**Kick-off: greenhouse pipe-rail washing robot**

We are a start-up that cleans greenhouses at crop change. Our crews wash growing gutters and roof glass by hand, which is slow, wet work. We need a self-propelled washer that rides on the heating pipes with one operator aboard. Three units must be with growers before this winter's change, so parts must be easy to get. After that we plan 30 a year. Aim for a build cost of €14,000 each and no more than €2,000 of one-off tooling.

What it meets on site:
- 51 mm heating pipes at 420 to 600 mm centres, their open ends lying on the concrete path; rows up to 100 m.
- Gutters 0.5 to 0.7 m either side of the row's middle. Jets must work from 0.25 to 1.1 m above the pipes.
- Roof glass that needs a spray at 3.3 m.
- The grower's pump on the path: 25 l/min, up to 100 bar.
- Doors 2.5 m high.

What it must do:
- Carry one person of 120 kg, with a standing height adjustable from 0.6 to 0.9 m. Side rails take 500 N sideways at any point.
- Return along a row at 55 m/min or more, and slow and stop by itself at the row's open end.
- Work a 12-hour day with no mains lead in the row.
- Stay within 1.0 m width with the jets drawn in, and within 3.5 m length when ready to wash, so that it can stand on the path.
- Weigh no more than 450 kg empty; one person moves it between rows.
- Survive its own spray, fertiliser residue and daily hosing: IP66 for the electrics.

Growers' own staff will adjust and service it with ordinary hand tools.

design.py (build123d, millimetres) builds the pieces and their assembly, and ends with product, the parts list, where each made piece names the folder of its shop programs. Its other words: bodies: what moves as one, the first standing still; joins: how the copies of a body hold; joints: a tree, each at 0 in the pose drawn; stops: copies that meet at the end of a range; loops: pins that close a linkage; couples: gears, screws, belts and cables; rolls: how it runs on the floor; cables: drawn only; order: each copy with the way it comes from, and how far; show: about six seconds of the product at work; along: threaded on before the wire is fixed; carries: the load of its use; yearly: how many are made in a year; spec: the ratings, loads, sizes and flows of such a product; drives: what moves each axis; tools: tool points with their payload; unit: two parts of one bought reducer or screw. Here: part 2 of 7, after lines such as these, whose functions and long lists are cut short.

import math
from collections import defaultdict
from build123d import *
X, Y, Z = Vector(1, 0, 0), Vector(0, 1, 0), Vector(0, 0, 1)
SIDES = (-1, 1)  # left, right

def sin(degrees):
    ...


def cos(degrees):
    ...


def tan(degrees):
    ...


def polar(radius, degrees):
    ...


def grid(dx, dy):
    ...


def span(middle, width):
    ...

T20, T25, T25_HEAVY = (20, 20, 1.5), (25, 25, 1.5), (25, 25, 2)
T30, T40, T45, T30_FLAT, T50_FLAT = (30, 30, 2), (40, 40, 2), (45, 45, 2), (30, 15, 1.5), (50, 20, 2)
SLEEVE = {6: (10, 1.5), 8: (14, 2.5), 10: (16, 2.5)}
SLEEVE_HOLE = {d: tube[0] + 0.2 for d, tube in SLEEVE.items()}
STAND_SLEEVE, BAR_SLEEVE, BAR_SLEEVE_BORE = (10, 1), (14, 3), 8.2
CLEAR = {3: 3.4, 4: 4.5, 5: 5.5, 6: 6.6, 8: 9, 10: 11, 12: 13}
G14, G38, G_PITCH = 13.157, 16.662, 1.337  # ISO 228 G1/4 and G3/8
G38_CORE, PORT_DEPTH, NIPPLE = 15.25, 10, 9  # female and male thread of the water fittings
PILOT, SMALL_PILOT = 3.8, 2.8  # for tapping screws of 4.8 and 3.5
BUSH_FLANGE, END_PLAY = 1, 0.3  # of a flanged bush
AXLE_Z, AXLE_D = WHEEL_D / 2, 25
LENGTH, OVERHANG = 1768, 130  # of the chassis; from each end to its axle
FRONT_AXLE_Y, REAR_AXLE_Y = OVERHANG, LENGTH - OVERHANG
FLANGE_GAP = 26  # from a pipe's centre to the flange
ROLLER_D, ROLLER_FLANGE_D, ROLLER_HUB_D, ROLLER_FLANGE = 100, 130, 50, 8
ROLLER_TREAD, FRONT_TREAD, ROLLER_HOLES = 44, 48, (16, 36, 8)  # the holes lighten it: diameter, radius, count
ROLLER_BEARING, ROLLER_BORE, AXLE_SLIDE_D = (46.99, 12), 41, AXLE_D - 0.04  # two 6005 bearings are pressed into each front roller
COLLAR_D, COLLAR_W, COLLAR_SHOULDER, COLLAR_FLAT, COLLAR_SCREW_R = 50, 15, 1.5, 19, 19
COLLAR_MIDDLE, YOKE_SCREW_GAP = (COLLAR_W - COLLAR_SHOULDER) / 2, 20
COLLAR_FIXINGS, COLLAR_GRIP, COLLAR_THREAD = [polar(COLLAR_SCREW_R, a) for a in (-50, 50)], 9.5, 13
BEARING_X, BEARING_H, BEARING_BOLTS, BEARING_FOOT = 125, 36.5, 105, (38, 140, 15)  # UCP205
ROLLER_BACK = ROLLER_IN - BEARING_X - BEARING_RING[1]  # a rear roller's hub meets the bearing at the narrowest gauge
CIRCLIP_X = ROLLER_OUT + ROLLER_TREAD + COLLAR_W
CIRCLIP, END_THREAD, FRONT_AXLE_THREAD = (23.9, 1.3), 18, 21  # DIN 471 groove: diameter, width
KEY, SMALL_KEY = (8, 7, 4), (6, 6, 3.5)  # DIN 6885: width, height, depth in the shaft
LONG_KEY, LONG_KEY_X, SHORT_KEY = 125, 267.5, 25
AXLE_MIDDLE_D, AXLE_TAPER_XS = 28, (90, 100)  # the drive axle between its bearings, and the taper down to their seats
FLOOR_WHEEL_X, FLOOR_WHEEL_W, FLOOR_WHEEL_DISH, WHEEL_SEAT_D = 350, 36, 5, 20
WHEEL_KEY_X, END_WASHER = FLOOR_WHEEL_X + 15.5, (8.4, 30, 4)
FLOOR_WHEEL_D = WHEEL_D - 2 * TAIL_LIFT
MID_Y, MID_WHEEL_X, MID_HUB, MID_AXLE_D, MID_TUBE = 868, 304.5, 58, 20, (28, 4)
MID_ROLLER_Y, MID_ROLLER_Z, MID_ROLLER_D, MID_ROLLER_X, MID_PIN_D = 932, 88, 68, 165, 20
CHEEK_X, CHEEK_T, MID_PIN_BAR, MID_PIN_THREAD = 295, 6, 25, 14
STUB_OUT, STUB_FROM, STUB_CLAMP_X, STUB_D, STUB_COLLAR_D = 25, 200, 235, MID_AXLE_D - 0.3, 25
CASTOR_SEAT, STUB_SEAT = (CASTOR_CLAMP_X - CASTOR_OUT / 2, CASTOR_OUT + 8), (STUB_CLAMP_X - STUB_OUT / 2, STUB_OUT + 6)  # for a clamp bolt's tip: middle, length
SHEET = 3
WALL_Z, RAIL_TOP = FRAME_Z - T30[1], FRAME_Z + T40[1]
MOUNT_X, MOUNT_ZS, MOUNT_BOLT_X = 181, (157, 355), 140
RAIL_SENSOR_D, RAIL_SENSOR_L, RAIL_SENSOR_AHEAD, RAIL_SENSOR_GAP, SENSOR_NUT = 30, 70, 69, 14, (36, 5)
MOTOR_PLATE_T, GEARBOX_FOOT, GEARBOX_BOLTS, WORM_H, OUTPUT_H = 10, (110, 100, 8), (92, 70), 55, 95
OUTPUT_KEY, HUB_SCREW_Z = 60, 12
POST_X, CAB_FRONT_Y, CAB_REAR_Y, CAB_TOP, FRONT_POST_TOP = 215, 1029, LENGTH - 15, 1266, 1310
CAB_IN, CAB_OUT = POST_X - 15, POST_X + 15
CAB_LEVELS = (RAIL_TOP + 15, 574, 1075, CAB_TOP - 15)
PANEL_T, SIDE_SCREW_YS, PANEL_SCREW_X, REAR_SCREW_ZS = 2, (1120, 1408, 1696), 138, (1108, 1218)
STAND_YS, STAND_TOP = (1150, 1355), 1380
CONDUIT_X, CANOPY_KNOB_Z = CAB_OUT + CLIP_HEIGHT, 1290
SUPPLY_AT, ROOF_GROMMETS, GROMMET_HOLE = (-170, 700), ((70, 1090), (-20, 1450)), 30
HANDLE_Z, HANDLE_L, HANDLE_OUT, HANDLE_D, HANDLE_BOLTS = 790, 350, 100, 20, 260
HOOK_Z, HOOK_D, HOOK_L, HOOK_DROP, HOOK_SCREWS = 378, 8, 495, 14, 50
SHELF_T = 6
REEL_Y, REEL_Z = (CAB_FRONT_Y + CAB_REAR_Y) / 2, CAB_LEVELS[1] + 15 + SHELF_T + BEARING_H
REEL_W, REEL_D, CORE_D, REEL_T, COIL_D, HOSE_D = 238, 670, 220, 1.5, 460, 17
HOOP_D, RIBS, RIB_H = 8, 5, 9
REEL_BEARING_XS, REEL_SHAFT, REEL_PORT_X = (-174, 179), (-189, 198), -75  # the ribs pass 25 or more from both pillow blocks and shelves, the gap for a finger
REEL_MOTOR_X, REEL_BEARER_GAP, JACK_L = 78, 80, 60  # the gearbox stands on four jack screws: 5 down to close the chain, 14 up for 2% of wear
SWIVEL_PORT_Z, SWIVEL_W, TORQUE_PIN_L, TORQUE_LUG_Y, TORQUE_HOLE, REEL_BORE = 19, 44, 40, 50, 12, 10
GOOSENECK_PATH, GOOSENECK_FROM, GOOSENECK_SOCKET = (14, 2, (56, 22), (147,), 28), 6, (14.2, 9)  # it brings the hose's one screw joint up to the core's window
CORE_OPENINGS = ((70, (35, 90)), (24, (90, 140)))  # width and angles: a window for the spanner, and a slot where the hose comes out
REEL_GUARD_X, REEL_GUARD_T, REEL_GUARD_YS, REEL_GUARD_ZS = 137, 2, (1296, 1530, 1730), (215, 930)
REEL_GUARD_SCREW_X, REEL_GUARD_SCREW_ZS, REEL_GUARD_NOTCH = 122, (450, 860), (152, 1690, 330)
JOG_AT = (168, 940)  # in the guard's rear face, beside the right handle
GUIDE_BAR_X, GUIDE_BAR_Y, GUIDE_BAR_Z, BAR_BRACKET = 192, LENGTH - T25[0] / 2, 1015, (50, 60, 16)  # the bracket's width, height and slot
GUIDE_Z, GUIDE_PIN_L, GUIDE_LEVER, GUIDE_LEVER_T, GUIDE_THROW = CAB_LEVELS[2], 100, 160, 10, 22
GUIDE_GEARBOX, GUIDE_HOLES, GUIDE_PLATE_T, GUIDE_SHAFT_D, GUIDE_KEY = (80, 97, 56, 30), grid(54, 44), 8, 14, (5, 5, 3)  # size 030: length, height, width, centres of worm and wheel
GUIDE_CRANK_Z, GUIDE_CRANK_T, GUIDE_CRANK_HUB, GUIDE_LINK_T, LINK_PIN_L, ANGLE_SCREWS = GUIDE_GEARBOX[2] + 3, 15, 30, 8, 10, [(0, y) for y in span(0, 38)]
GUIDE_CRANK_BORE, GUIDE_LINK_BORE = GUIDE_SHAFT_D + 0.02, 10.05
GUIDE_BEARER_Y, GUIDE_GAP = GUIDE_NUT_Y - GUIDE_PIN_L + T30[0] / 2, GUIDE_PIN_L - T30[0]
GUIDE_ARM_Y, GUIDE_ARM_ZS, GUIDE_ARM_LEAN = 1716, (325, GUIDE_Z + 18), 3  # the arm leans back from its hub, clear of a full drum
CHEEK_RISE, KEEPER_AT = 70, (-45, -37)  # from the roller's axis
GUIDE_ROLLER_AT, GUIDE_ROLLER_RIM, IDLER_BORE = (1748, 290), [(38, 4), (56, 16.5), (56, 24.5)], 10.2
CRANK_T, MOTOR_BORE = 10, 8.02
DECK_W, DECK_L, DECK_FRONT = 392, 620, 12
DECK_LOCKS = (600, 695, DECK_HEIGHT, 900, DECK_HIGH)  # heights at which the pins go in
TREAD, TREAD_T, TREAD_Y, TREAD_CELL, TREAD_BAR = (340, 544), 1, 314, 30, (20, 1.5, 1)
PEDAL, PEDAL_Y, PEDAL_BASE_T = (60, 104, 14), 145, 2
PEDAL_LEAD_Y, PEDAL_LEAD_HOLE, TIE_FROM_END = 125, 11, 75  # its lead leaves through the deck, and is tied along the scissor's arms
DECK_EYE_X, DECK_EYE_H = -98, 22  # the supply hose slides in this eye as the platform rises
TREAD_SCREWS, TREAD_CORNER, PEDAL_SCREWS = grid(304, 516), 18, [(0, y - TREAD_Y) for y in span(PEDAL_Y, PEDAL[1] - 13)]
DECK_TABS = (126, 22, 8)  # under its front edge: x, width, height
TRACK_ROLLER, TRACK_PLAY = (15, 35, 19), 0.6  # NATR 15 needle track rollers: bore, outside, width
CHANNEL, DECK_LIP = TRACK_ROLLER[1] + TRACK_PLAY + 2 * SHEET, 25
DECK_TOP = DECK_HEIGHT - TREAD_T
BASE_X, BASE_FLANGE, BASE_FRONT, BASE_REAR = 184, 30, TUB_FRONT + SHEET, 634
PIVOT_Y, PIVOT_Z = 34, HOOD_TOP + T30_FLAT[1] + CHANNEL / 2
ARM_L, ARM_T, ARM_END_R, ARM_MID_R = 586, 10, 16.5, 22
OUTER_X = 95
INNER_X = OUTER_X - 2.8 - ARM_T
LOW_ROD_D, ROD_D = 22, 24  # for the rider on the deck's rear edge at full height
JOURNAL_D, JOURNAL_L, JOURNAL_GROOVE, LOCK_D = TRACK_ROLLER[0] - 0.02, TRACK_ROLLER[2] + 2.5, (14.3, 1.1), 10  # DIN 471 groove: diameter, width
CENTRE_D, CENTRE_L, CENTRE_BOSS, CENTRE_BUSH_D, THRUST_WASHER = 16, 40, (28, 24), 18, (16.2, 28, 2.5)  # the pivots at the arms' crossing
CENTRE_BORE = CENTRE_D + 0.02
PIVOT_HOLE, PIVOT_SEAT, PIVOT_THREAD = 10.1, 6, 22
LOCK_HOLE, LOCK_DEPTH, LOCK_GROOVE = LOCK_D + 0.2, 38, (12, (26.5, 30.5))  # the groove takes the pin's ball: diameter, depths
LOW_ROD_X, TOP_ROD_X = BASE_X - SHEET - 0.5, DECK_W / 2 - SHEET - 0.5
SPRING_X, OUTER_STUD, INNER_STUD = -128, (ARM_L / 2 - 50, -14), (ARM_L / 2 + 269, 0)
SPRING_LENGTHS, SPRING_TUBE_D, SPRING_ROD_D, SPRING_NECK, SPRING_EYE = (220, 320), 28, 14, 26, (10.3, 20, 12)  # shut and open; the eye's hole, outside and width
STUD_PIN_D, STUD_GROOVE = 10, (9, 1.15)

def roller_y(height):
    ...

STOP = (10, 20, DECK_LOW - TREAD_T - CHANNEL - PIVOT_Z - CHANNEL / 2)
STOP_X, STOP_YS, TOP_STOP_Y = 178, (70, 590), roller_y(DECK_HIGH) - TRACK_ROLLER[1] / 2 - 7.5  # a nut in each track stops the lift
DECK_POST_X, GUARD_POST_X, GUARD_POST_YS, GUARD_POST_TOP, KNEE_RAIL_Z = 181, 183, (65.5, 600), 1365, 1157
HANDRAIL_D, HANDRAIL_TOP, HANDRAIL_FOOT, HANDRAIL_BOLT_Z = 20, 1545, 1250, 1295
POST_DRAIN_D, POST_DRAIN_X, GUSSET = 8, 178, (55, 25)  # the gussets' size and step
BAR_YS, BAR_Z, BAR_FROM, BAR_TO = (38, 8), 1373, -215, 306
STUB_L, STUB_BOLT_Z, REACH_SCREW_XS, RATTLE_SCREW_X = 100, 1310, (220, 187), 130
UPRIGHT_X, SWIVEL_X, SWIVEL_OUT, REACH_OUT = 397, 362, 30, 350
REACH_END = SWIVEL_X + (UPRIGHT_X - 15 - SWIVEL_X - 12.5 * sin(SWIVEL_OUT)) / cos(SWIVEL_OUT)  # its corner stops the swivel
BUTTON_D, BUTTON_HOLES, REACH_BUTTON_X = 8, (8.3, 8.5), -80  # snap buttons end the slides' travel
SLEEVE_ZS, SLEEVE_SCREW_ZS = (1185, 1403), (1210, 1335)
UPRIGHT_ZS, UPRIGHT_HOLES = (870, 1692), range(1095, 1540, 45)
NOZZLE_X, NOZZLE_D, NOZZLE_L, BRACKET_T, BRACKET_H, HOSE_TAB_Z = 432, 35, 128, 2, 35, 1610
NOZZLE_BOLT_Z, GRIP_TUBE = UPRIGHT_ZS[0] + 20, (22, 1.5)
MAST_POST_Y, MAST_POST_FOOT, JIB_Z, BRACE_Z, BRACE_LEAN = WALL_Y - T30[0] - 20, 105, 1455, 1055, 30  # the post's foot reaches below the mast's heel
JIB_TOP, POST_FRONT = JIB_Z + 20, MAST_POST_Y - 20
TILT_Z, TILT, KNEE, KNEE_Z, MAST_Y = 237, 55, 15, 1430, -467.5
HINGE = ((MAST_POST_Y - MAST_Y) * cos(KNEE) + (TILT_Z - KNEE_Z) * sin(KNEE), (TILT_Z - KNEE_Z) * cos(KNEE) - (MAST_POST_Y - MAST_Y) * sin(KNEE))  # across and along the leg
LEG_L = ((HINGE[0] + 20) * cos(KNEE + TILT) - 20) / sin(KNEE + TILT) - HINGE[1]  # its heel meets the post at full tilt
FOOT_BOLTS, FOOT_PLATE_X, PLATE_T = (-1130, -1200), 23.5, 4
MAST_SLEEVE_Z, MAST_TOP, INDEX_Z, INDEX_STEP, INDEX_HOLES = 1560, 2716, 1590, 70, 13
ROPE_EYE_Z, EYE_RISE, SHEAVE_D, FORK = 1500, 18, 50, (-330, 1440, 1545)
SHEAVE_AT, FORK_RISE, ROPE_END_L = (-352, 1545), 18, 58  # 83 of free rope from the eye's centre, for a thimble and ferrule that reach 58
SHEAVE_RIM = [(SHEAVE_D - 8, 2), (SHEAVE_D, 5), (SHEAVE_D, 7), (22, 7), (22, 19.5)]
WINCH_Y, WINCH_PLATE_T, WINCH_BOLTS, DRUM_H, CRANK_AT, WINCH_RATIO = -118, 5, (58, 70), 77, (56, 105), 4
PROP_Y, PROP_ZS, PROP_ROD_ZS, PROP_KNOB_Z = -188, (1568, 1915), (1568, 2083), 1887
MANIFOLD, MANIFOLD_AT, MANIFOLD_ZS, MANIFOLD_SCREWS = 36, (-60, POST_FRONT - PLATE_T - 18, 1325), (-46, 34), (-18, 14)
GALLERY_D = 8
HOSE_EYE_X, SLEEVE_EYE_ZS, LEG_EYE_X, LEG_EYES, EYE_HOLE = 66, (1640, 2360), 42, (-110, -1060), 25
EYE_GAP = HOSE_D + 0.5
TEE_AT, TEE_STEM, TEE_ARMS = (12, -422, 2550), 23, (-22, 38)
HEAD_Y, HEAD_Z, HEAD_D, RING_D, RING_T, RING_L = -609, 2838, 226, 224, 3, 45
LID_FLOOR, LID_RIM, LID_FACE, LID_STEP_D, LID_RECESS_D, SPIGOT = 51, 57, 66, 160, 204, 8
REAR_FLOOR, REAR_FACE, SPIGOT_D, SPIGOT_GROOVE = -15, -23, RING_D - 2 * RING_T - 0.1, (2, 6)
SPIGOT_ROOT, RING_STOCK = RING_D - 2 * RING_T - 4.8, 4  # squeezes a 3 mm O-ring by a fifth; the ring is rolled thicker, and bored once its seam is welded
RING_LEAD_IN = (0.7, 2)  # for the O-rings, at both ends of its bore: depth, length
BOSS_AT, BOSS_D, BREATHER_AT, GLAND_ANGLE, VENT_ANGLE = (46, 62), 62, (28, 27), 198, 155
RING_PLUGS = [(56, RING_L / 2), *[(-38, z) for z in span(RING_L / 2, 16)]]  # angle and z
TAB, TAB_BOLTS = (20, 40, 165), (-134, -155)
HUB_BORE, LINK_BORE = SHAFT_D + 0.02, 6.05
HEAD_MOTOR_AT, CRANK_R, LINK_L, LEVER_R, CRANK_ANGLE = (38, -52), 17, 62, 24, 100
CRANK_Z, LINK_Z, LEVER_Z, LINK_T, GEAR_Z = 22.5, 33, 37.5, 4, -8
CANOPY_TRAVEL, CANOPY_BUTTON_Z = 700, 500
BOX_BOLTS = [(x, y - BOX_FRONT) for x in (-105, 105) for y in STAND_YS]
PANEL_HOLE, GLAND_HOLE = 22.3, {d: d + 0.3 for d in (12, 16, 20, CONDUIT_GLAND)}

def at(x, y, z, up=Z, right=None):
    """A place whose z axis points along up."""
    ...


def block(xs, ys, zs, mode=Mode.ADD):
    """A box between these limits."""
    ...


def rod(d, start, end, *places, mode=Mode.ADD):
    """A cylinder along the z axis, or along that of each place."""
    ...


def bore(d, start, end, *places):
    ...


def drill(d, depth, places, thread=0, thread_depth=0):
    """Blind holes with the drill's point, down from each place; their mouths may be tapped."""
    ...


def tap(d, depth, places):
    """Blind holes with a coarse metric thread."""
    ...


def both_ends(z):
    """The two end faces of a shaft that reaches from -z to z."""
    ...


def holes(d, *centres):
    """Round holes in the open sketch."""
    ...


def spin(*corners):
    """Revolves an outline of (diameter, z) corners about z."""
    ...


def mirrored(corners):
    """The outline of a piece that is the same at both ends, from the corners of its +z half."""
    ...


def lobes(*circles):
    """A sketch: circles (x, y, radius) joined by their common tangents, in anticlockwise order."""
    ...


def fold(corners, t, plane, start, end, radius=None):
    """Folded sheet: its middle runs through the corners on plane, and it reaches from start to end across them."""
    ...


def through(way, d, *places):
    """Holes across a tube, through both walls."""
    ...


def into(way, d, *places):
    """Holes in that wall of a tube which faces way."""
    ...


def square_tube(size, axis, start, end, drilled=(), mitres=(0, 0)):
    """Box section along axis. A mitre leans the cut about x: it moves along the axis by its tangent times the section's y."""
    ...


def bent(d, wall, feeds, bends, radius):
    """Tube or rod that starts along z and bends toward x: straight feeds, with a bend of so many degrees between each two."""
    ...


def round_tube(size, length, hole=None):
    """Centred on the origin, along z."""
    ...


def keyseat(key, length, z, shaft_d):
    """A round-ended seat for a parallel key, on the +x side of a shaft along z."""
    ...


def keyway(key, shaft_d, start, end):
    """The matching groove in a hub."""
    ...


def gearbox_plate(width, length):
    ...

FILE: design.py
def make_drive_axle():
    """It is thicker between the bearings, where the sprocket's keyseat lies in the full bending. The long keyseats begin well outside them, where that has fallen by half."""
    seat, end, (root, width) = WHEEL_SEAT_D - 0.03, FLOOR_WHEEL_X + FLOOR_WHEEL_W - FLOOR_WHEEL_DISH - 0.5, CIRCLIP
    with BuildPart() as axle:
        spin(*mirrored([*zip((AXLE_MIDDLE_D, AXLE_D), AXLE_TAPER_XS),
                        (AXLE_D, CIRCLIP_X), (root, CIRCLIP_X), (root, CIRCLIP_X + width), (AXLE_D, CIRCLIP_X + width), (AXLE_D, FLOOR_WHEEL_X - 0.5), (AXLE_D - 1, FLOOR_WHEEL_X),
                        (seat, FLOOR_WHEEL_X), (seat, end - 1), (seat - 2, end), (0, end)]))
        keyseat(KEY, SHORT_KEY, OUTPUT_KEY, AXLE_MIDDLE_D)
        for s in SIDES:
            keyseat(KEY, LONG_KEY, s * LONG_KEY_X, AXLE_D)
            keyseat(SMALL_KEY, SHORT_KEY, s * WHEEL_KEY_X, WHEEL_SEAT_D)
        tap(8, END_THREAD, both_ends(end))
    return axle.part


def roller_rim(tread):
    """Corners of flange and tread; z = 0 is the flange's face, which runs against the inside of a 51 mm pipe."""
    return [(ROLLER_FLANGE_D - 4, -ROLLER_FLANGE), (ROLLER_FLANGE_D, 2 - ROLLER_FLANGE), (ROLLER_FLANGE_D, -3), (ROLLER_D, 0), (ROLLER_D, tread - 2), (ROLLER_D - 4, tread)]


def roller_holes(tread):
    d, radius, count = ROLLER_HOLES
    bore(d, -ROLLER_FLANGE, tread, *[Pos(polar(radius, (k + 0.5) * 360 / count)) for k in range(count)])


def make_rail_roller():
    """Driven by the long key."""
    hole = AXLE_D + 0.1
    with BuildPart() as roller:
        spin((hole + 2, -ROLLER_BACK), (ROLLER_HUB_D - 2, -ROLLER_BACK), (ROLLER_HUB_D, 1 - ROLLER_BACK), (ROLLER_HUB_D, -ROLLER_FLANGE), *roller_rim(ROLLER_TREAD),
             (hole + 2, ROLLER_TREAD), (hole, ROLLER_TREAD - 1), (hole, 1 - ROLLER_BACK))
        keyway(KEY, AXLE_D, -ROLLER_BACK, ROLLER_TREAD)
        roller_holes(ROLLER_TREAD)
        tap(5, COLLAR_THREAD, [Pos(x, y, ROLLER_TREAD) for x, y in COLLAR_FIXINGS])
    return roller.part


def make_front_roller():
    (seat, depth), back, front = ROLLER_BEARING, -ROLLER_FLANGE, FRONT_TREAD
    with BuildPart() as roller:
        spin((seat + 1, back), *roller_rim(front), (seat + 1, front), (seat, front - 0.5), (seat, front - depth), (ROLLER_BORE, front - depth),
             (ROLLER_BORE, back + depth), (seat, back + depth), (seat, back + 0.5))
        roller_holes(front)
    return roller.part


def make_roller_yoke():
    """Ties a front roller's two collars together, round its front, and holds the rail sensor over the pipe at every gauge."""
    xs, front = (0.5 - ROLLER_FLANGE - COLLAR_W, FRONT_TREAD + COLLAR_W - 0.5), T40[0] + 2 - FRONT_AXLE_Y
    flange, tread, tail = -ROLLER_FLANGE_D / 2 - 1, -ROLLER_D / 2, YOKE_SCREW_GAP / 2 + 7
    with BuildPart() as yoke:
        with BuildSketch() as outline:
            Polygon((xs[0], tail), (xs[0], front), (xs[1], front), (xs[1], tail), (FRONT_TREAD + 2, tail), (FRONT_TREAD + 2, tread), (4, tread), (4, flange),
                    (-ROLLER_FLANGE - 2, flange), (-ROLLER_FLANGE - 2, tail), align=None)
            fillet(outline.vertices(), 2)
            holes(CLEAR[4], *[(x, y) for x in (COLLAR_MIDDLE - ROLLER_FLANGE - COLLAR_W, FRONT_TREAD + COLLAR_W - COLLAR_MIDDLE) for y in span(0, YOKE_SCREW_GAP)])
            holes(RAIL_SENSOR_D + 0.5, (FLANGE_GAP, -RAIL_SENSOR_AHEAD))
        extrude(amount=SHEET / 2, both=True)
    return yoke.part


def make_floor_wheel():
    """It catches the tail when the nose climbs onto the pipes, and then drives."""
    d, w, floor = FLOOR_WHEEL_D, FLOOR_WHEEL_W, FLOOR_WHEEL_W - FLOOR_WHEEL_DISH
    with BuildPart() as wheel:
        spin((WHEEL_SEAT_D + 1, 0), (d - 8, 0), (d, 4), (d, w - 4), (d - 8, w), (d - 28, w), (d - 44, floor), (WHEEL_SEAT_D, floor), (WHEEL_SEAT_D, 0.5))
        keyway(SMALL_KEY, WHEEL_SEAT_D, 0, w)
    return wheel.part


def make_middle_axle():
    """A stub slides in each end; the tapped holes take their clamp bolts."""
    with BuildPart() as axle:
        add(round_tube(MID_TUBE, 2 * (CHEEK_X + CHEEK_T)))
        bore(6, 0, MID_TUBE[0], *[at(0, 0, s * STUB_CLAMP_X, X) for s in SIDES])
    return axle.part


def make_wheel_stub():
    """Its collar lies between the axle's end and the wheel"""
    d, collar, end = MID_AXLE_D - 0.15, (CHEEK_X + CHEEK_T, MID_WHEEL_X - 0.5), MID_WHEEL_X + MID_HUB + 0.5
    with BuildPart() as stub:
        spin((0, STUB_FROM), (STUB_D - 2, STUB_FROM), (STUB_D, STUB_FROM + 1), (STUB_D, collar[0]), (STUB_COLLAR_D, collar[0]), (STUB_COLLAR_D, collar[1]), (d, collar[1]), (d, end - 1), (d - 2, end), (0, end))
        keyseat(KEY, STUB_SEAT[1], STUB_SEAT[0], STUB_D)
        tap(8, END_THREAD, [Pos(0, 0, end)])
    return stub.part


def make_middle_pin():
    with BuildPart() as pin:
        spin(*mirrored([(MID_PIN_BAR, MID_ROLLER_X - 0.5), (MID_PIN_D - 0.1, MID_ROLLER_X - 0.5), (MID_PIN_D - 0.1, CHEEK_X - 1), (MID_PIN_D - 2.1, CHEEK_X), (0, CHEEK_X)]))
        tap(8, MID_PIN_THREAD, both_ends(CHEEK_X))
    return pin.part


def make_middle_roller():
    end, hole = CHEEK_X - 0.5 - MID_ROLLER_X, MID_PIN_D + 0.1
    with BuildPart() as roller:
        spin((hole + 1, 0), (MID_ROLLER_D - 4, 0), (MID_ROLLER_D, 2), (MID_ROLLER_D, end - 2), (MID_ROLLER_D - 4, end), (hole + 1, end), (hole, end - 0.5), (hole, 0.5))
    return roller.part


# ---------------------------------------------------------------- cabinet

def make_front_post():
    """A post of the canopy slides in it."""
    return square_tube(T30, Z, RAIL_TOP, FRONT_POST_TOP, into(-Y, CLEAR[6], CANOPY_KNOB_Z) + into(-Y, BUTTON_HOLES[1], CANOPY_BUTTON_Z + CANOPY_TRAVEL))


def make_rear_post():
    bolts = through(Y, SLEEVE_HOLE[6], *span(HANDLE_Z, HANDLE_BOLTS)) + through(Y, SLEEVE_HOLE[8], GUIDE_BAR_Z)
    return square_tube(T30, Z, RAIL_TOP, CAB_TOP, bolts + into(Y, PILOT, *REAR_SCREW_ZS, *span(HOOK_Z, HOOK_SCREWS)) + into(-X, PILOT, *REEL_GUARD_SCREW_ZS))


def make_handle_sleeve():
    return round_tube(SLEEVE[6], T30[0])


def make_side_rail():
    return square_tube(T30, Y, CAB_FRONT_Y + 15, CAB_REAR_Y - 15, into(X, PILOT, *SIDE_SCREW_YS))


def make_sill():
    return square_tube(T30, X, -CAB_IN, CAB_IN, through(Z, SLEEVE_HOLE[8], -BEARING_X, BEARING_X))


def make_sill_sleeve():
    return round_tube(SLEEVE[8], T30[0])


def make_cross_tube():
    return square_tube(T30, X, -CAB_IN, CAB_IN, into(-Y, PILOT, -PANEL_SCREW_X, PANEL_SCREW_X))


def make_reel_bearer():
    return square_tube(T30, X, -CAB_IN, CAB_IN, into(-Z, PILOT, REEL_GUARD_SCREW_X))


def make_guide_bearer():
    return square_tube(T30, X, -CAB_IN, CAB_IN, through(Y, 12.2, 0) + into(-Z, PILOT, REEL_GUARD_SCREW_X))


def make_rear_tube():
    return square_tube(T30, X, -CAB_IN, CAB_IN, into(-Y, CLEAR[10], 0))


def make_top_tube():
    return square_tube(T30, X, -CAB_IN, CAB_IN, into(-Y, PILOT, -PANEL_SCREW_X, PANEL_SCREW_X) + into(Z, PILOT, -PANEL_SCREW_X, PANEL_SCREW_X))


def make_stand_leg():
    return square_tube(T20, Z, 0, STAND_TOP - T20[1] - CAB_TOP, into(Y, 3, 20))


def make_stand_bar():
    return square_tube(T20, X, -POST_X - 10, POST_X + 10, through(Z, SLEEVE_HOLE[6], BOX_BOLTS[0][0], BOX_BOLTS[-1][0]))


def make_stand_sleeve():
    return round_tube(STAND_SLEEVE, T20[1])


def shelf(side):
    """Carries a pillow block of the reel, which stands on its origin"""
    x = REEL_BEARING_XS[side > 0]
    with BuildPart() as plate:
        with BuildSketch():
            with Locations((-side * 17, 0)):
                RectangleRounded(CAB_OUT - 6 - abs(x) + 17, 160, 3, align=(Align.MIN if side > 0 else Align.MAX, Align.CENTER))
            holes(CLEAR[10], *[(0, s * BEARING_BOLTS / 2) for s in SIDES])
        extrude(amount=SHELF_T)
    return plate.part


def make_left_shelf():
    return shelf(-1)


def make_right_shelf():
    return shelf(1)


def make_swivel_lug():
    """The swivel hangs on the reel's shaft alone."""
    r = TORQUE_HOLE
    with BuildPart() as lug:
        with BuildSketch():
            Rectangle(2 * r, BEARING_H, align=(Align.CENTER, Align.MAX))
            Circle(r)
            holes(TORQUE_HOLE, (0, 0))
        extrude(amount=SHEET)
    return lug.part


def make_reel_plate():
    """Between the two bearers"""
    return gearbox_plate(GEARBOX_FOOT[0], 2 * REEL_BEARER_GAP - T30[0])


def make_guide_plate():
    """The guide motor's shaft stands on its origin"""
    with BuildPart() as plate:
        with BuildSketch():
            with Locations((0, 33)):
                RectangleRounded(GUIDE_GEARBOX[0] - 4, 33 + LINK_L + 12, 3, align=(Align.CENTER, Align.MAX))
            holes(CLEAR[6], *GUIDE_HOLES)
            holes(GUIDE_SHAFT_D + 4, (0, 0))
            holes(4, *ANGLE_SCREWS)
        extrude(amount=GUIDE_PLATE_T)
    return plate.part


def panel(xs, ys, screws, openings=()):
    """A flat red panel between these limits, in the open part."""
    with BuildSketch(mode=Mode.PRIVATE) as outline:
        with Locations((xs[0], ys[0])):
            RectangleRounded(xs[1] - xs[0], ys[1] - ys[0], 2, align=Align.MIN)
        holes(CLEAR[5], *screws)
        for centre in openings:
            holes(GROMMET_HOLE, centre)
    extrude(outline.sketch, amount=PANEL_T)


def make_side_panel():
    ends = CAB_FRONT_Y + 16, LENGTH - 2
    with BuildPart() as side:
        panel(ends, (RAIL_TOP, CAB_TOP - 2), [(y, z) for y in SIDE_SCREW_YS for z in CAB_LEVELS])
        for y in ends:
            block(span(y, 56), (208, 250), (0, PANEL_T), Mode.SUBTRACT)  # finger notches
    return side.part


def make_front_panel():
    with BuildPart() as front:
        panel(span(0, 2 * CAB_IN - 2), (RAIL_TOP + 10, CAB_TOP), [(s * PANEL_SCREW_X, z) for s in SIDES for z in CAB_LEVELS[1:]], [SUPPLY_AT])
    return front.part


def make_top_panel():
    with BuildPart() as top:
        panel(span(0, 2 * CAB_IN - 2), (CAB_FRONT_Y - 15, LENGTH), [(s * PANEL_SCREW_X, y) for s in SIDES for y in (CAB_FRONT_Y, CAB_REAR_Y)], ROOF_GROMMETS)
    return top.part


def make_rear_panel():
    with BuildPart() as rear:
        panel(span(0, 2 * CAB_OUT - 6), (CAB_LEVELS[2] + 15, CAB_TOP - 30), [(s * POST_X, z) for s in SIDES for z in REAR_SCREW_ZS])
    return rear.part


HANDLE_PATH = (HANDLE_D, 1.5, (HANDLE_OUT - 50, HANDLE_L - 100, HANDLE_OUT - 50), (90, 90), 50)
HOOK_PATH = (HOOK_D, 0, (HOOK_L, 30, 30), (100, 65), 18)


def make_handle():
    return bent(*HANDLE_PATH)


def make_hose_hook():
    """The hose's free end, 5 N, is parked on it on the path. In a row the hose trails from the guide roller between the pipes, and doesn't pass through it."""
    return bent(*HOOK_PATH)


def fixing_strip(length, screws, hole):
    with BuildPart() as strip:
        with BuildSketch():
            RectangleRounded(T30[0], length, 3)
            holes(hole, *[(0, y) for y in span(0, screws)])
        extrude(amount=SHEET)
    return strip.part


def make_handle_strip():
    return fixing_strip(HANDLE_L + 36, HANDLE_BOLTS, CLEAR[6])


def make_hook_strip():
    return fixing_strip(HOOK_SCREWS + 20, HOOK_SCREWS, CLEAR[5])


# ---------------------------------------------------------------- reel and hose guide

def make_reel_shaft():
    """Water leaves through its left end, G3/8"""
    a, b = REEL_SHAFT
    with BuildPart() as shaft:
        spin((0, a), (AXLE_D - 1, a), (AXLE_D, a + 0.5), (AXLE_D, b - 1), (AXLE_D - 2, b), (0, b))
        drill(G38_CORE, PORT_DEPTH + 3, [at(0, 0, a, -Z)], G38, PORT_DEPTH)
        drill(REEL_BORE, REEL_PORT_X - a + 8, [at(0, 0, a, -Z)])
        drill(*GOOSENECK_SOCKET, [at(AXLE_D / 2, 0, REEL_PORT_X, X)])
        keyseat(KEY, SHORT_KEY, REEL_MOTOR_X + OUTPUT_KEY, AXLE_D)
    return shaft.part


def make_gooseneck():
    """Welded into the shaft, and leak-tested, before the core goes over it"""
    return bent(*GOOSENECK_PATH)


def make_reel_flange():
    with BuildPart() as flange:
        with BuildSketch():
            Circle(REEL_D / 2 - HOOP_D)
            holes(AXLE_D + 0.2, (0, 0))
        extrude(amount=REEL_T)
    return flange.part


def make_reel_hoop():
    """A round rim for each flange"""
    with BuildPart() as hoop:
        Torus((REEL_D - HOOP_D) / 2, HOOP_D / 2)
    return hoop.part


def make_reel_rib():
    """Stands edgewise on a flange's outside, along x"""
    root, tip = 30, REEL_D / 2 - HOOP_D - 1
    with BuildPart() as rib:
        with BuildSketch():
            Polygon((root, 0), (tip, 0), (tip, HOOP_D / 2), (CORE_D / 2 + 40, RIB_H), (root, RIB_H), align=None)
        extrude(amount=SHEET)
    return rib.part


def make_reel_core():
    with BuildPart() as core:
        add(round_tube((CORE_D, REEL_T), REEL_W))
        for width, (start, end) in CORE_OPENINGS:
            with BuildSketch(Plane.XZ.rotated((0, 0, start))):
                with Locations((CORE_D / 2, REEL_PORT_X)):
                    Rectangle(4 * REEL_T, width)
            revolve(axis=Axis.Z, revolution_arc=end - start, mode=Mode.SUBTRACT)
    return core.part


def make_reel_guard():
    """With the reel's flange, it screens the reel's chain from the open rear"""
    t, x, (front, middle, rear), (foot, shoulder), top = REEL_GUARD_T, REEL_GUARD_X, REEL_GUARD_YS, REEL_GUARD_ZS, CAB_LEVELS[2] - T30[1] / 2
    with BuildPart() as guard:
        fold([(x, middle), (x, rear), (CAB_IN - t / 2, rear), (CAB_IN - t / 2, LENGTH - 2)], t, Plane.XY, foot, top - 3 * t)
        fold([(x, shoulder), (x, top - t / 2), (REEL_GUARD_SCREW_X - 10, top - t / 2)], t, Plane.XZ, front, rear - 4 * t)
        block(*zip((x - t, rear + t, foot), REEL_GUARD_NOTCH), Mode.SUBTRACT)  # the guide's roller swings into this corner
        bore(CLEAR[5], 0, t, *REEL_GUARD_SCREWS)
        bore(PANEL_HOLE, -t, t, at(JOG_AT[0], rear, JOG_AT[1], Y))
    return guard.part


REEL_GUARD_SCREWS = [*[at(REEL_GUARD_SCREW_X, y, CAB_LEVELS[2] - T30[1] / 2, -Z) for y in (REEL_Y - REEL_BEARER_GAP, GUIDE_BEARER_Y)],
                     *[at(CAB_IN, CAB_REAR_Y, z, -X) for z in REEL_GUARD_SCREW_ZS]]


def make_guide_bar():
    """Fends knocks off the guide arm."""
    return square_tube(T25_HEAVY, X, -GUIDE_BAR_X, GUIDE_BAR_X)


def make_bar_bracket():
    """Its bolt stands on the origin, and the bar lies toward -x."""
    w, h, slot = BAR_BRACKET
    with BuildPart() as bracket:
        with BuildSketch():
            with Locations((T30[0] / 2, 0)):
                RectangleRounded(w, h, 3, align=(Align.MAX, Align.CENTER))
            SlotCenterToCenter(slot, CLEAR[8], rotation=90, mode=Mode.SUBTRACT)
        extrude(amount=SHEET)
    return bracket.part


def make_bar_sleeve():
    return round_tube(BAR_SLEEVE, T25[0], BAR_SLEEVE_BORE)


def make_guide_arm():
    """Hangs from its hub, and swings the hose from flange to flange."""
    return square_tube(T50_FLAT, Z, *GUIDE_ARM_ZS, through(Y.rotate(Axis.X, -GUIDE_ARM_LEAN), 20, GUIDE_Z))


def bushed_hub(gap):
    """Takes a flanged bush at each end, and turns between two faces that are gap apart."""
    end = gap / 2 - BUSH_FLANGE - END_PLAY
    with BuildPart() as hub:
        spin(*mirrored([(19.9, end - 0.5), (18.9, end), (15, end), (14, end - 0.5)]))
    return hub.part


def make_guide_hub():
    return bushed_hub(GUIDE_GAP)

def make_guide_lever():
    """Stands out from the arm's side."""
    root = GUIDE_LEVER - T50_FLAT[0] / 2
    with BuildPart() as lever:
        with BuildSketch():
            Polygon((0, 11), (-root, 18), (-root, -30), (0, -11), align=None)
            Circle(11)
            holes(8, (0, 0))
        extrude(amount=GUIDE_LEVER_T)
    return lever.part


def make_guide_cheek():
    y, z = GUIDE_ROLLER_AT
    arm_y = GUIDE_ARM_Y + (GUIDE_Z - z - CHEEK_RISE) * tan(GUIDE_ARM_LEAN)
    with BuildPart() as cheek:
        with BuildSketch():
            add(lobes((0, 0, 22), (arm_y - y, CHEEK_RISE, 10), (*KEEPER_AT, 10)))
            holes(IDLER_BORE, (0, 0))
        extrude(amount=SHEET)
    return cheek.part


def make_keeper():
    """Keeps a slack hose at the roller."""
    return round_tube(SLEEVE[6], T50_FLAT[0])


def idler(rim):
    """A grooved wheel that runs on a 10 mm shoulder screw."""
    end = rim[-1][1]
    with BuildPart() as wheel:
        spin(*mirrored([*rim, (IDLER_BORE + 1, end), (IDLER_BORE, end - 0.5)]))
    return wheel.part


def make_guide_roller():
    return idler(GUIDE_ROLLER_RIM)


def crank(throw, hub_r, hole, pin, screw):
    """A lever with a tapped hole for its pin, and a set screw behind its hub."""
    with BuildPart() as lever:
        with BuildSketch():
            add(lobes((0, 0, hub_r), (throw, 0, pin + 2)))
            holes(hole, (0, 0))
            holes(pin, (throw, 0))
        extrude(amount=CRANK_T)
        bore(screw, 0, hub_r, at(0, 0, CRANK_T / 2, -X))
    return lever.part


def make_crank():
    """On the head's motor"""
    return crank(CRANK_R, 10, MOTOR_BORE, 5, 5)


def link(hole, end_r, t):
    """From a crank to its lever."""
    with BuildPart() as bar:
        with BuildSketch():
            add(lobes((0, 0, end_r), (LINK_L, 0, end_r)))
            holes(hole, (0, 0), (LINK_L, 0))
        extrude(amount=t)
    return bar.part


def make_link():
    """In the head"""
    return link(LINK_BORE, 7, LINK_T)


def make_guide_link():
    return link(GUIDE_LINK_BORE, 11, GUIDE_LINK_T)


def make_guide_crank():
    """Keyed toward its pin, with a set screw behind its hub"""
    with BuildPart() as lever:
        with BuildSketch():
            add(lobes((0, 0, GUIDE_CRANK_HUB / 2), (GUIDE_THROW, 0, 11)))
            holes(GUIDE_CRANK_BORE, (0, 0))
            holes(8, (GUIDE_THROW, 0))
        extrude(amount=GUIDE_CRANK_T)
        keyway(GUIDE_KEY, GUIDE_SHAFT_D, 0, GUIDE_CRANK_T)
        bore(5, 0, GUIDE_CRANK_HUB / 2, at(0, 0, GUIDE_CRANK_T / 2, -X))
    return lever.part


# ---------------------------------------------------------------- scissor and platform

def make_riser():
    return square_tube(T30_FLAT, Y, BASE_FRONT, BASE_REAR)


def base_channel(side):
    """The lower rollers' track; its origin is on the web's outside, at the pivot's height."""
    x, z = -side * SHEET / 2, (CHANNEL - SHEET) / 2
    with BuildPart() as channel:
        fold([(-side * BASE_FLANGE, -z), (x, -z), (x, z), (-side * BASE_FLANGE, z)], SHEET, Plane.XZ, BASE_FRONT, BASE_REAR)
        bore(PIVOT_HOLE, -SHEET, SHEET, at(0, PIVOT_Y, 0, X))
        bore(CLEAR[8], -SHEET, SHEET, at(0, TOP_STOP_Y, 0, X))
    return channel.part


def make_left_channel():
    return base_channel(-1)


def make_right_channel():
    return base_channel(1)


def make_base_front():
    with BuildPart() as strip:
        with BuildSketch() as outline:
            Rectangle(2 * BASE_X, T30_FLAT[1] + CHANNEL, align=(Align.CENTER, Align.MIN))
            fillet(outline.vertices().group_by(Axis.Y)[-1], 2 * SHEET)
        extrude(amount=SHEET)
    return strip.part


def make_stop_block():
    """Four carry the lowered deck"""
    with BuildPart() as stop:
        with BuildSketch():
            Rectangle(*STOP[1:])
        extrude(amount=STOP[0])
    return stop.part


def scissor_arm(low_rod, centre, stud):
    """From the lower rod at its origin along x to the upper rod."""
    with BuildPart() as arm:
        with BuildSketch():
            add(lobes((0, 0, ARM_END_R), (ARM_L / 2, 0, ARM_MID_R)))
            add(lobes((ARM_L / 2, 0, ARM_MID_R), (ARM_L, 0, ARM_END_R)))
            if stud[1]:
                add(lobes((stud[0] - 50, 0, ARM_END_R), (*stud, 12), (ARM_L / 2, 0, ARM_MID_R)))  # the stud lies below the arm, for leverage when it is flat
            holes(low_rod + 0.2, (0, 0))
            holes(ROD_D + 0.2, (ARM_L, 0))
            holes(centre, (ARM_L / 2, 0))
            holes(12.2, stud)
        extrude(amount=ARM_T)
    return arm.part


def make_outer_arm():
    return scissor_arm(LOW_ROD_D, CENTRE_BUSH_D, OUTER_STUD)  # H7 for the bush


def make_inner_arm():
    return scissor_arm(ROD_D, CENTRE_BOSS[0] + 0.2, INNER_STUD)


def make_pivot_boss():
    """Welded through an inner arm, and reamed afterwards"""
    (d, length), hole = CENTRE_BOSS, CENTRE_BORE
    with BuildPart() as boss:
        spin(*mirrored([(d, length / 2 - 0.5), (d - 1, length / 2), (hole + 1, length / 2), (hole, length / 2 - 0.5)]))
    return boss.part


def pivot_rod(d, end):
    """Turns on a shoulder screw at each end."""
    with BuildPart() as bar:
        spin(*mirrored([(d, end - 1), (d - 2, end), (0, end)]))
        bore(10.05, 0, -PIVOT_SEAT, *both_ends(end))
        tap(8, PIVOT_THREAD, both_ends(end))
    return bar.part


def make_low_pivot_rod():
    return pivot_rod(LOW_ROD_D, LOW_ROD_X)


def make_top_pivot_rod():
    return pivot_rod(ROD_D, TOP_ROD_X)


def slide_rod(end, lock):
    """Carries a track roller at each end, behind a circlip."""
    d, (root, width), groove = JOURNAL_D, JOURNAL_GROOVE, end - JOURNAL_L + TRACK_ROLLER[2]
    with BuildPart() as bar:
        spin(*mirrored([(ROD_D, end - JOURNAL_L), (d, end - JOURNAL_L), (d, groove), (root, groove), (root, groove + width), (d, groove + width), (d, end - 0.5), (d - 1, end), (0, end)]))
        if lock:
            drill(LOCK_HOLE, LOCK_DEPTH, both_ends(end))
            bore(LOCK_GROOVE[0], *[-depth for depth in LOCK_GROOVE[1]], *both_ends(end))
    return bar.part


def make_low_slide_rod():
    return slide_rod(LOW_ROD_X, False)


def make_top_slide_rod():
    return slide_rod(TOP_ROD_X, True)


def stud_steps(arm_face):
    """Where the gas spring's eye and its clip begin."""
    return span(-SPRING_X - arm_face, SPRING_EYE[2] + 0.4)


def spring_stud(arm_face):
    """Welded into an arm at z = 0."""
    (eye, groove), d, (root, width) = stud_steps(arm_face), STUD_PIN_D, STUD_GROOVE
    with BuildPart() as stud:
        spin((0, -8), (11, -8), (12, -7.5), (12, 0), (16, 0), (16, eye), (d, eye), (d, groove), (root, groove), (root, groove + width), (d, groove + width), (d, groove + 3.5), (d - 1, groove + 4), (0, groove + 4))
    return stud.part


def make_outer_stud():
    return spring_stud(OUTER_X + ARM_T)


def make_inner_stud():
    return spring_stud(INNER_X + ARM_T)


def make_deck():
    """Its sides are the upper rollers' tracks; z = 0 is the pivots' height."""
    x, z, lip = (DECK_W - SHEET) / 2, (CHANNEL - SHEET) / 2, DECK_W / 2 - DECK_LIP
    with BuildPart() as deck:
        fold([(-lip, -z), (-x, -z), (-x, z), (x, z), (x, -z), (lip, -z)], SHEET, Plane.XZ, DECK_FRONT + SHEET, DECK_FRONT + DECK_L)
        bore(PIVOT_HOLE, -DECK_W, DECK_W, at(0, PIVOT_Y, 0, X))
        bore(CLEAR[LOCK_D], -DECK_W, DECK_W, *[at(0, roller_y(height), 0, X) for height in DECK_LOCKS])
        bore(CLEAR[5], -SHEET, SHEET, *[Pos(u, TREAD_Y + v, z) for u, v in TREAD_SCREWS + PEDAL_SCREWS])
        bore(PEDAL_LEAD_HOLE, -SHEET, SHEET, Pos(0, PEDAL_LEAD_Y, z))
        bore(POST_DRAIN_D, -SHEET, SHEET, *[Pos(s * POST_DRAIN_X, y, z) for s in SIDES for y in (BAR_YS[0], *GUARD_POST_YS)])  # a drain under each post
    return deck.part


def make_deck_front():
    with BuildPart() as strip:
        with BuildSketch():
            RectangleRounded(DECK_W, CHANNEL, 2 * SHEET)
            with Locations(*[(s * DECK_TABS[0], -CHANNEL / 2) for s in SIDES]):
                RectangleRounded(DECK_TABS[1], 2 * DECK_TABS[2], 5)
        extrude(amount=SHEET)
    return strip.part


def tread_bars():
    """The middle and angle of each raised bar: threes, that lie crosswise to their neighbours."""
    step = TREAD_CELL * cos(45)
    cells = [(Vector(i * step, j * step), 45 if i % 2 else -45) for i in range(-7, 8) for j in range(-12, 13) if (i + j) % 2 == 0]
    under_pedal = lambda p: abs(p.X) < (PEDAL[0] + TREAD_CELL) / 2 and abs(p.Y + TREAD_Y - PEDAL_Y) < (PEDAL[1] + TREAD_CELL) / 2
    free = [(middle, angle) for middle, angle in cells if all((middle - p).length > 28 for p in TREAD_SCREWS) and not under_pedal(middle)]
    return [(middle + polar(k * TREAD_CELL / 4, angle + 90), angle) for middle, angle in free for k in (-1, 0, 1)]


def make_tread_plate():
    length, width, height = TREAD_BAR
    rise = height + TREAD_T / 2
    with BuildPart(mode=Mode.PRIVATE) as bar:
        with BuildSketch(Plane.XY.offset(-TREAD_T / 2)):
            Rectangle(length + 2 * rise, width + 2 * rise)
        extrude(amount=rise, taper=45)
    with BuildPart() as tread:
        with BuildSketch() as outline:
            Rectangle(*TREAD)
            chamfer(outline.vertices(), TREAD_CORNER)
            holes(CLEAR[5], *TREAD_SCREWS, *PEDAL_SCREWS)
            holes(PEDAL_LEAD_HOLE, (0, PEDAL_LEAD_Y - TREAD_Y))
        extrude(amount=TREAD_T)
        for z, mode in ((TREAD_T, Mode.ADD), (0, Mode.SUBTRACT)):
            with Locations(*[Pos(middle.X, middle.Y, z) * Rot(0, 0, angle) for middle, angle in tread_bars()]):
                add(bar.part, mode=mode, clean=False)
    return tread.part


def make_deck_post():
    return square_tube(T30, Z, DECK_TOP, BAR_Z - 15.5, through(X, CLEAR[8], STUB_BOLT_Z))


def make_guard_post():
    return square_tube(T25_HEAVY, Z, DECK_TOP, GUARD_POST_TOP, through(X, CLEAR[6], HANDRAIL_BOLT_Z))


def make_knee_rail():
    return square_tube(T20, Y, GUARD_POST_YS[0] + 12.5, GUARD_POST_YS[1] - 12.5, into(-Z, 3, 300))


def make_toe_board():
    return square_tube(T20, X, *span(0, 2 * GUARD_POST_X - 25), into(Y, 3, 0))


def make_post_gusset():
    size, step = GUSSET
    with BuildPart() as gusset:
        with BuildSketch() as outline:
            Polygon((0, 0), (size, 0), (size, step), (step, step), (step, size), (0, size), align=None)
            fillet([corner for corner in outline.vertices() if min(corner.X, corner.Y) > 1], 12)
        extrude(amount=SHEET)
    return gusset.part


HANDRAIL_LEG = HANDRAIL_TOP - HANDRAIL_FOOT - 50
HANDRAIL_PATH = (HANDRAIL_D, 3, (HANDRAIL_LEG, GUARD_POST_YS[1] - GUARD_POST_YS[0] - 100, HANDRAIL_LEG), (90, 90), 50)


def make_handrail():
    with BuildPart() as rail:
        add(bent(*HANDRAIL_PATH))
        for x in (0, GUARD_POST_YS[1] - GUARD_POST_YS[0]):
            bore(CLEAR[6], -HANDRAIL_D, HANDRAIL_D, at(x, 0, HANDRAIL_BOLT_Z - HANDRAIL_FOOT, Y))
    return rail.part


# ---------------------------------------------------------------- side arms

REACH_CATCH = into(-Z, BUTTON_HOLES[1], REACH_BUTTON_X + REACH_OUT)


def make_rear_crossbar():
    return square_tube(T30, X, BAR_FROM, BAR_TO, into(Z, CLEAR[8], REACH_SCREW_XS[0]) + REACH_CATCH)


def make_front_crossbar():
    return square_tube(T30, X, BAR_FROM, BAR_TO, into(Z, CLEAR[8], REACH_SCREW_XS[1]) + REACH_CATCH + into(-Y, CLEAR[6], -RATTLE_SCREW_X, RATTLE_SCREW_X))


def make_crossbar_stub():
    return square_tube(T25_HEAVY, Z, BAR_Z - 15 - STUB_L, BAR_Z - 15, through(X, CLEAR[8], STUB_BOLT_Z))


def make_warning_plate():
    """It forbids the rider to pull on gutters or posts with more than 200 N"""
    with BuildPart() as plate:
        with BuildSketch():
            RectangleRounded(100, 20, 2)
        extrude(amount=1)
    return plate.part


def make_reach_tube():
    return square_tube(T25_HEAVY, X, BAR_FROM + 15, REACH_END, through(Y, SLEEVE_HOLE[8], SWIVEL_X) + into(-Z, BUTTON_HOLES[0], REACH_BUTTON_X))


def make_arm_gusset():
    """Its tip stops the reach tube, and the hanging sleeve leans on its edge."""
    edge = UPRIGHT_X - 15 - BAR_TO
    with BuildPart() as gusset:
        with BuildSketch():
            Polygon((0, 0), (0, -6), (edge - 8, -68), (edge, -68), (edge, -12), (REACH_END - BAR_TO, 0), align=None)
        extrude(amount=PLATE_T)
    return gusset.part


def make_arm_sleeve():
    return square_tube(T30, Z, *SLEEVE_ZS, into(-Y, CLEAR[8], *SLEEVE_SCREW_ZS))


def make_arm_lug():
    with BuildPart() as lug:
        with BuildSketch():
            add(lobes((0, 0, 13), (UPRIGHT_X - SWIVEL_X, -12, 5), (UPRIGHT_X - SWIVEL_X, 12, 5)))
            holes(8.4, (0, 0))
        extrude(amount=SHEET)
    return lug.part


def make_upright():
    return square_tube(T25, Z, *UPRIGHT_ZS, through(X, SLEEVE_HOLE[6], NOZZLE_BOLT_Z) + into(-Y, 5, *UPRIGHT_HOLES))


def make_nozzle_sleeve():
    return round_tube(SLEEVE[6], T25[0])


HOSE_TAB = Pos(NOZZLE_X + 1 - UPRIGHT_X, 0, HOSE_TAB_Z - UPRIGHT_ZS[1])


def make_hose_bracket():
    """Caps the upright at z = 0. For the far settings, hose and grommet are pushed out through the gap in its eye."""
    t, web, (x, _, low) = BRACKET_T, T30[0] / 2 + 1.5 * BRACKET_T, HOSE_TAB.position
    with BuildPart() as bracket:
        fold([(-15, t / 2), (web, t / 2), (web, low), (x + 15, low)], t, Plane.XZ, -18, 18)
        bore(EYE_HOLE, -t, t, HOSE_TAB)
        block((x, x + 15), span(0, EYE_GAP), span(low, t), Mode.SUBTRACT)
    return bracket.part


def make_grip_post():
    d, wall = GRIP_TUBE
    with BuildPart() as post:
        rod(d, 0, 90)
        bore(d - 2 * wall, 0, 90)
    return post.part


def make_nozzle_bracket():
    """z = 0 is the upright's foot."""
    t, x = BRACKET_T, NOZZLE_X - UPRIGHT_X
    with BuildPart() as bracket:
        fold([(12.5 + t / 2, BRACKET_H), (12.5 + t / 2, t / 2), (x + 14, t / 2)], t, Plane.XZ, -12.5, 12.5)
        bore(13.5, 0, t, Pos(x, 0))
        bore(CLEAR[6], 12.5, 12.5 + t, at(0, 0, NOZZLE_BOLT_Z - UPRIGHT_ZS[0], X))
    return bracket.part


# ---------------------------------------------------------------- post and mast

def make_mount_tube():
    return square_tube(T30, X, -MOUNT_X, MOUNT_X, through(Y, SLEEVE_HOLE[10], -MOUNT_BOLT_X, MOUNT_BOLT_X))


def make_mount_sleeve():
    return round_tube(SLEEVE[10], T30[0])


def make_mast_post():
    return square_tube(T40, Z, MAST_POST_FOOT, JIB_TOP, through(X, 20, TILT_Z))


def make_hinge_sleeve():
    return bushed_hub(2 * FOOT_PLATE_X)


def make_jib():
    """Its open end is the mast's upright stop."""
    return square_tube(T40, Y, MAST_Y + 20, POST_FRONT)


def make_brace():
    return square_tube(T40, Z, 0, (JIB_Z - 20 - BRACE_Z) / cos(BRACE_LEAN), into(Y, 3, 120), mitres=(90 - BRACE_LEAN, -BRACE_LEAN))


def fork_plate(side):
    """Holds the sheave; its flared tip leads the mast home."""
    x, tip = side * (20 + SHEET / 2), MAST_Y + 18
    with BuildPart() as plate:
        fold([(x, FORK[0]), (x, tip), (x + side * 20 * sin(30), tip - 20 * cos(30))], SHEET, Plane.XY, FORK[1], FORK[2] + FORK_RISE)
        with BuildSketch(Plane.YZ):  # the mast's sleeve passes over its tip
            Polygon((MAST_Y - 10, FORK[2]), (SHEAVE_AT[0] - 50, FORK[2]), (SHEAVE_AT[0] - 20, FORK[2] + FORK_RISE), (MAST_Y - 10, FORK[2] + FORK_RISE), align=None)
        extrude(amount=T40[0], both=True, mode=Mode.SUBTRACT)
        bore(IDLER_BORE, -SHEET, SHEET, at(x, *SHEAVE_AT, X))
    return plate.part


def make_left_fork():
    return fork_plate(-1)


def make_right_fork():
    return fork_plate(1)


def make_sheave():
    return idler(SHEAVE_RIM)


def make_winch_plate():
    with BuildPart() as plate:
        with BuildSketch():
            with Locations((0, 19)):
                RectangleRounded(82, 138, 4)
            holes(CLEAR[8], *grid(*WINCH_BOLTS))
        extrude(amount=WINCH_PLATE_T)
    return plate.part


def make_prop_cheek():
    """The rope passes between the two"""
    with BuildPart() as cheek:
        with BuildSketch():
            Rectangle(T25[0], PROP_ZS[0] - SHEET - JIB_Z, align=(Align.CENTER, Align.MIN))
        extrude(amount=SHEET)
    return cheek.part


def make_prop_cap():
    with BuildPart() as cap:
        with BuildSketch():
            RectangleRounded(52, 34, 2)
            holes(6, (0, 0))  # drain
        extrude(amount=SHEET)
    return cap.part


def make_prop_tube():
    return square_tube(T25_HEAVY, Z, *PROP_ZS, into(-Y, CLEAR[6], PROP_KNOB_Z))


def make_prop_rod():
    return square_tube(T20, Z, *PROP_ROD_ZS)


def make_prop_rest():
    with BuildPart() as rest:
        with BuildSketch():
            with Locations((0, -20)):
                RectangleRounded(40, 95, 4, align=(Align.CENTER, Align.MIN))
            Rectangle(T20[0] + 0.2, T20[1] + 0.2, mode=Mode.SUBTRACT)
        extrude(amount=PLATE_T)
    return rest.part


def make_manifold_bracket():
    with BuildPart() as bracket:
        with BuildSketch():
            with Locations((-MANIFOLD / 2, -2)):
                RectangleRounded(MANIFOLD / 2 + 10 - MANIFOLD_AT[0], 56, 3, align=(Align.MIN, Align.CENTER))
            holes(CLEAR[6], *[(0, z) for z in MANIFOLD_SCREWS])
        extrude(amount=PLATE_T)
    return bracket.part


MANIFOLD_PORTS = {"left": at(-MANIFOLD / 2, 0, 0, -X, Z), "right": at(MANIFOLD / 2, 0, 0, X, Z), "roof": at(0, -MANIFOLD / 2, 0, -Y, Z),
                  "supply": at(0, 0, MANIFOLD_ZS[0], -Z), "relief": at(0, 0, MANIFOLD_ZS[1])}

MANIFOLD_FIXINGS = [at(0, MANIFOLD / 2, z, Y) for z in MANIFOLD_SCREWS]


def make_manifold():
    """Five G3/8 ports."""
    with BuildPart() as manifold:
        block(span(0, MANIFOLD), span(0, MANIFOLD), MANIFOLD_ZS)
        bore(GALLERY_D, *MANIFOLD_ZS)
        drill(G38_CORE, PORT_DEPTH + 2.5, MANIFOLD_PORTS.values(), G38, PORT_DEPTH)
        tap(6, 8, MANIFOLD_FIXINGS)
    return manifold.part


def make_mast_leg():
    """Hangs down from the knee at its origin."""
    return square_tube(T40, Z, 20 - LEG_L, 0, through(X, SLEEVE_HOLE[8], *FOOT_BOLTS), mitres=(45, -KNEE / 2))


def make_leg_sleeve():
    return round_tube(SLEEVE[8], 2 * FOOT_PLATE_X)


def make_mast_tube():
    """Rises from the knee at its origin."""
    index = [INDEX_Z - KNEE_Z + k * INDEX_STEP for k in range(INDEX_HOLES)]
    return square_tube(T40, Z, 0, MAST_TOP - KNEE_Z, through(Y, SLEEVE_HOLE[8], ROPE_EYE_Z - KNEE_Z) + into(Y, 8.2, *index), mitres=(KNEE / 2, 0))


def make_foot_plate():
    with BuildPart() as plate:
        with BuildSketch():
            add(lobes((0, FOOT_BOLTS[0], 18), (0, 14 - LEG_L, 18), (*HINGE, 20)))
            holes(CLEAR[8], *[(0, z) for z in FOOT_BOLTS])
            holes(12.2, HINGE)
        extrude(amount=PLATE_T)
    return plate.part


def make_mast_sleeve():
    return square_tube(T45, Z, MAST_SLEEVE_Z, MAST_TOP, into(Y, 10, INDEX_Z))


def make_mast_cap():
    with BuildPart() as cap:
        with BuildSketch():
            RectangleRounded(T45[0], T45[1], 2 * T45[2])
            holes(CLEAR[6], (0, 0))
        extrude(amount=SHEET)
    return cap.part


def make_stop_plate():
    """In the mast tube's top. A rod hangs through it from the sleeve's cap, and its nut meets it at the last index hole"""
    inside = T40[0] - 2 * T40[2] - 0.2
    with BuildPart() as plate:
        with BuildSketch():
            RectangleRounded(inside, inside, T40[2])
            holes(7, (0, 0))
        extrude(amount=SHEET)
    return plate.part


def eye_plate(reach, hole, width, gap=0):
    """Stands edgewise on a tube's face at x = 0. A made-up hose goes in sideways through the gap, and its slit grommet then keeps it there."""
    with BuildPart() as eye:
        with BuildSketch():
            Rectangle(reach, width, align=(Align.MIN, Align.CENTER))
            with Locations((reach, 0)):
                Circle(hole / 2 + 5)
            holes(hole, (reach, 0))
            if gap:
                with Locations((reach + hole / 2, 0)):
                    Rectangle(hole, gap, mode=Mode.SUBTRACT)
        extrude(amount=SHEET)
    return eye.part


def make_sleeve_eye():
    return eye_plate(HOSE_EYE_X - T45[0] / 2, EYE_HOLE, 14, EYE_GAP)


def make_leg_eye():
    return eye_plate(LEG_EYE_X - T40[0] / 2, EYE_HOLE, 14, EYE_GAP)


def make_deck_eye():
    return eye_plate(DECK_EYE_H, EYE_HOLE, 20, EYE_GAP)


TEE_PORTS = [at(0, 0, 0, -Z), at(TEE_ARMS[0], 0, TEE_STEM, -X, Z), at(TEE_ARMS[1], 0, TEE_STEM, X, Z)]


def make_tee_bracket():
    return eye_plate(TEE_AT[1] - MAST_Y - T45[1] / 2, 17, 12)


def make_head_bracket():
    """Its origin lies level with the head's axis, on the ring's middle."""
    with BuildPart() as bracket:
        with BuildSketch() as outline:
            with Locations((-16, sum(TAB_BOLTS) / 2 - 2)):
                Rectangle(MAST_Y - T45[1] / 2 - HEAD_Y + RING_L / 2 + 16, 48, align=(Align.MIN, Align.CENTER))
            fillet(outline.vertices().group_by(Axis.X)[0], 6)
            holes(CLEAR[8], *[(0, z) for z in TAB_BOLTS])
        extrude(amount=PLATE_T)
    return bracket.part


# ---------------------------------------------------------------- roof head

def on_ring(angle, z=RING_L / 2):
    return at(*polar(RING_D / 2, angle), z, Vector(polar(1, angle)), Z)


def ring_outline():
    """Corners of the ring's section."""
    hole, (depth, length) = RING_D - 2 * RING_T, RING_LEAD_IN
    return [(hole, length), (hole + 2 * depth, 0), (RING_D, 0), (RING_D, RING_L), (hole + 2 * depth, RING_L), (hole, RING_L - length)]


def make_head_ring():
    with BuildPart() as ring:
        spin(*ring_outline())
        bore(GLAND_HOLE[12], 1, -2 * RING_T, on_ring(GLAND_ANGLE))
        bore(5, 1, -2 * RING_T, on_ring(VENT_ANGLE), *[on_ring(*plug) for plug in RING_PLUGS])
    return ring.part


def make_head_tab():
    with BuildPart() as tab:
        block(span(0, TAB[0]), (-TAB[2], -RING_D / 2), span(0, TAB[1]))
        for y in TAB_BOLTS:
            bore(CLEAR[8], *span(0, TAB[0]), at(0, y, 0, X))
    return tab.part


def spigot(edge, way):
    """Corners of a lid's spigot, with its O-ring groove, from the recess to the rim; it enters the ring's edge along way."""
    d, (near, far) = SPIGOT_D, SPIGOT_GROOVE
    steps = [(LID_RECESS_D, SPIGOT), (d - 1, SPIGOT), (d, SPIGOT - 0.5), (d, far), (SPIGOT_ROOT, far), (SPIGOT_ROOT, near), (d, near), (d, 0), (HEAD_D, 0)]
    return [(dia, edge + way * z) for dia, z in steps]


FRONT_LID = [(0, LID_FLOOR), (LID_RECESS_D, LID_FLOOR), *spigot(RING_L, -1), (HEAD_D, LID_RIM - 3), (HEAD_D - 6, LID_RIM), (HEAD_D - 6, LID_FACE), (0, LID_FACE)]
REAR_LID = [(0, REAR_FLOOR), (LID_RECESS_D, REAR_FLOOR), *spigot(0, 1), (HEAD_D, REAR_FACE + 4), (HEAD_D - 8, REAR_FACE), (0, REAR_FACE)]
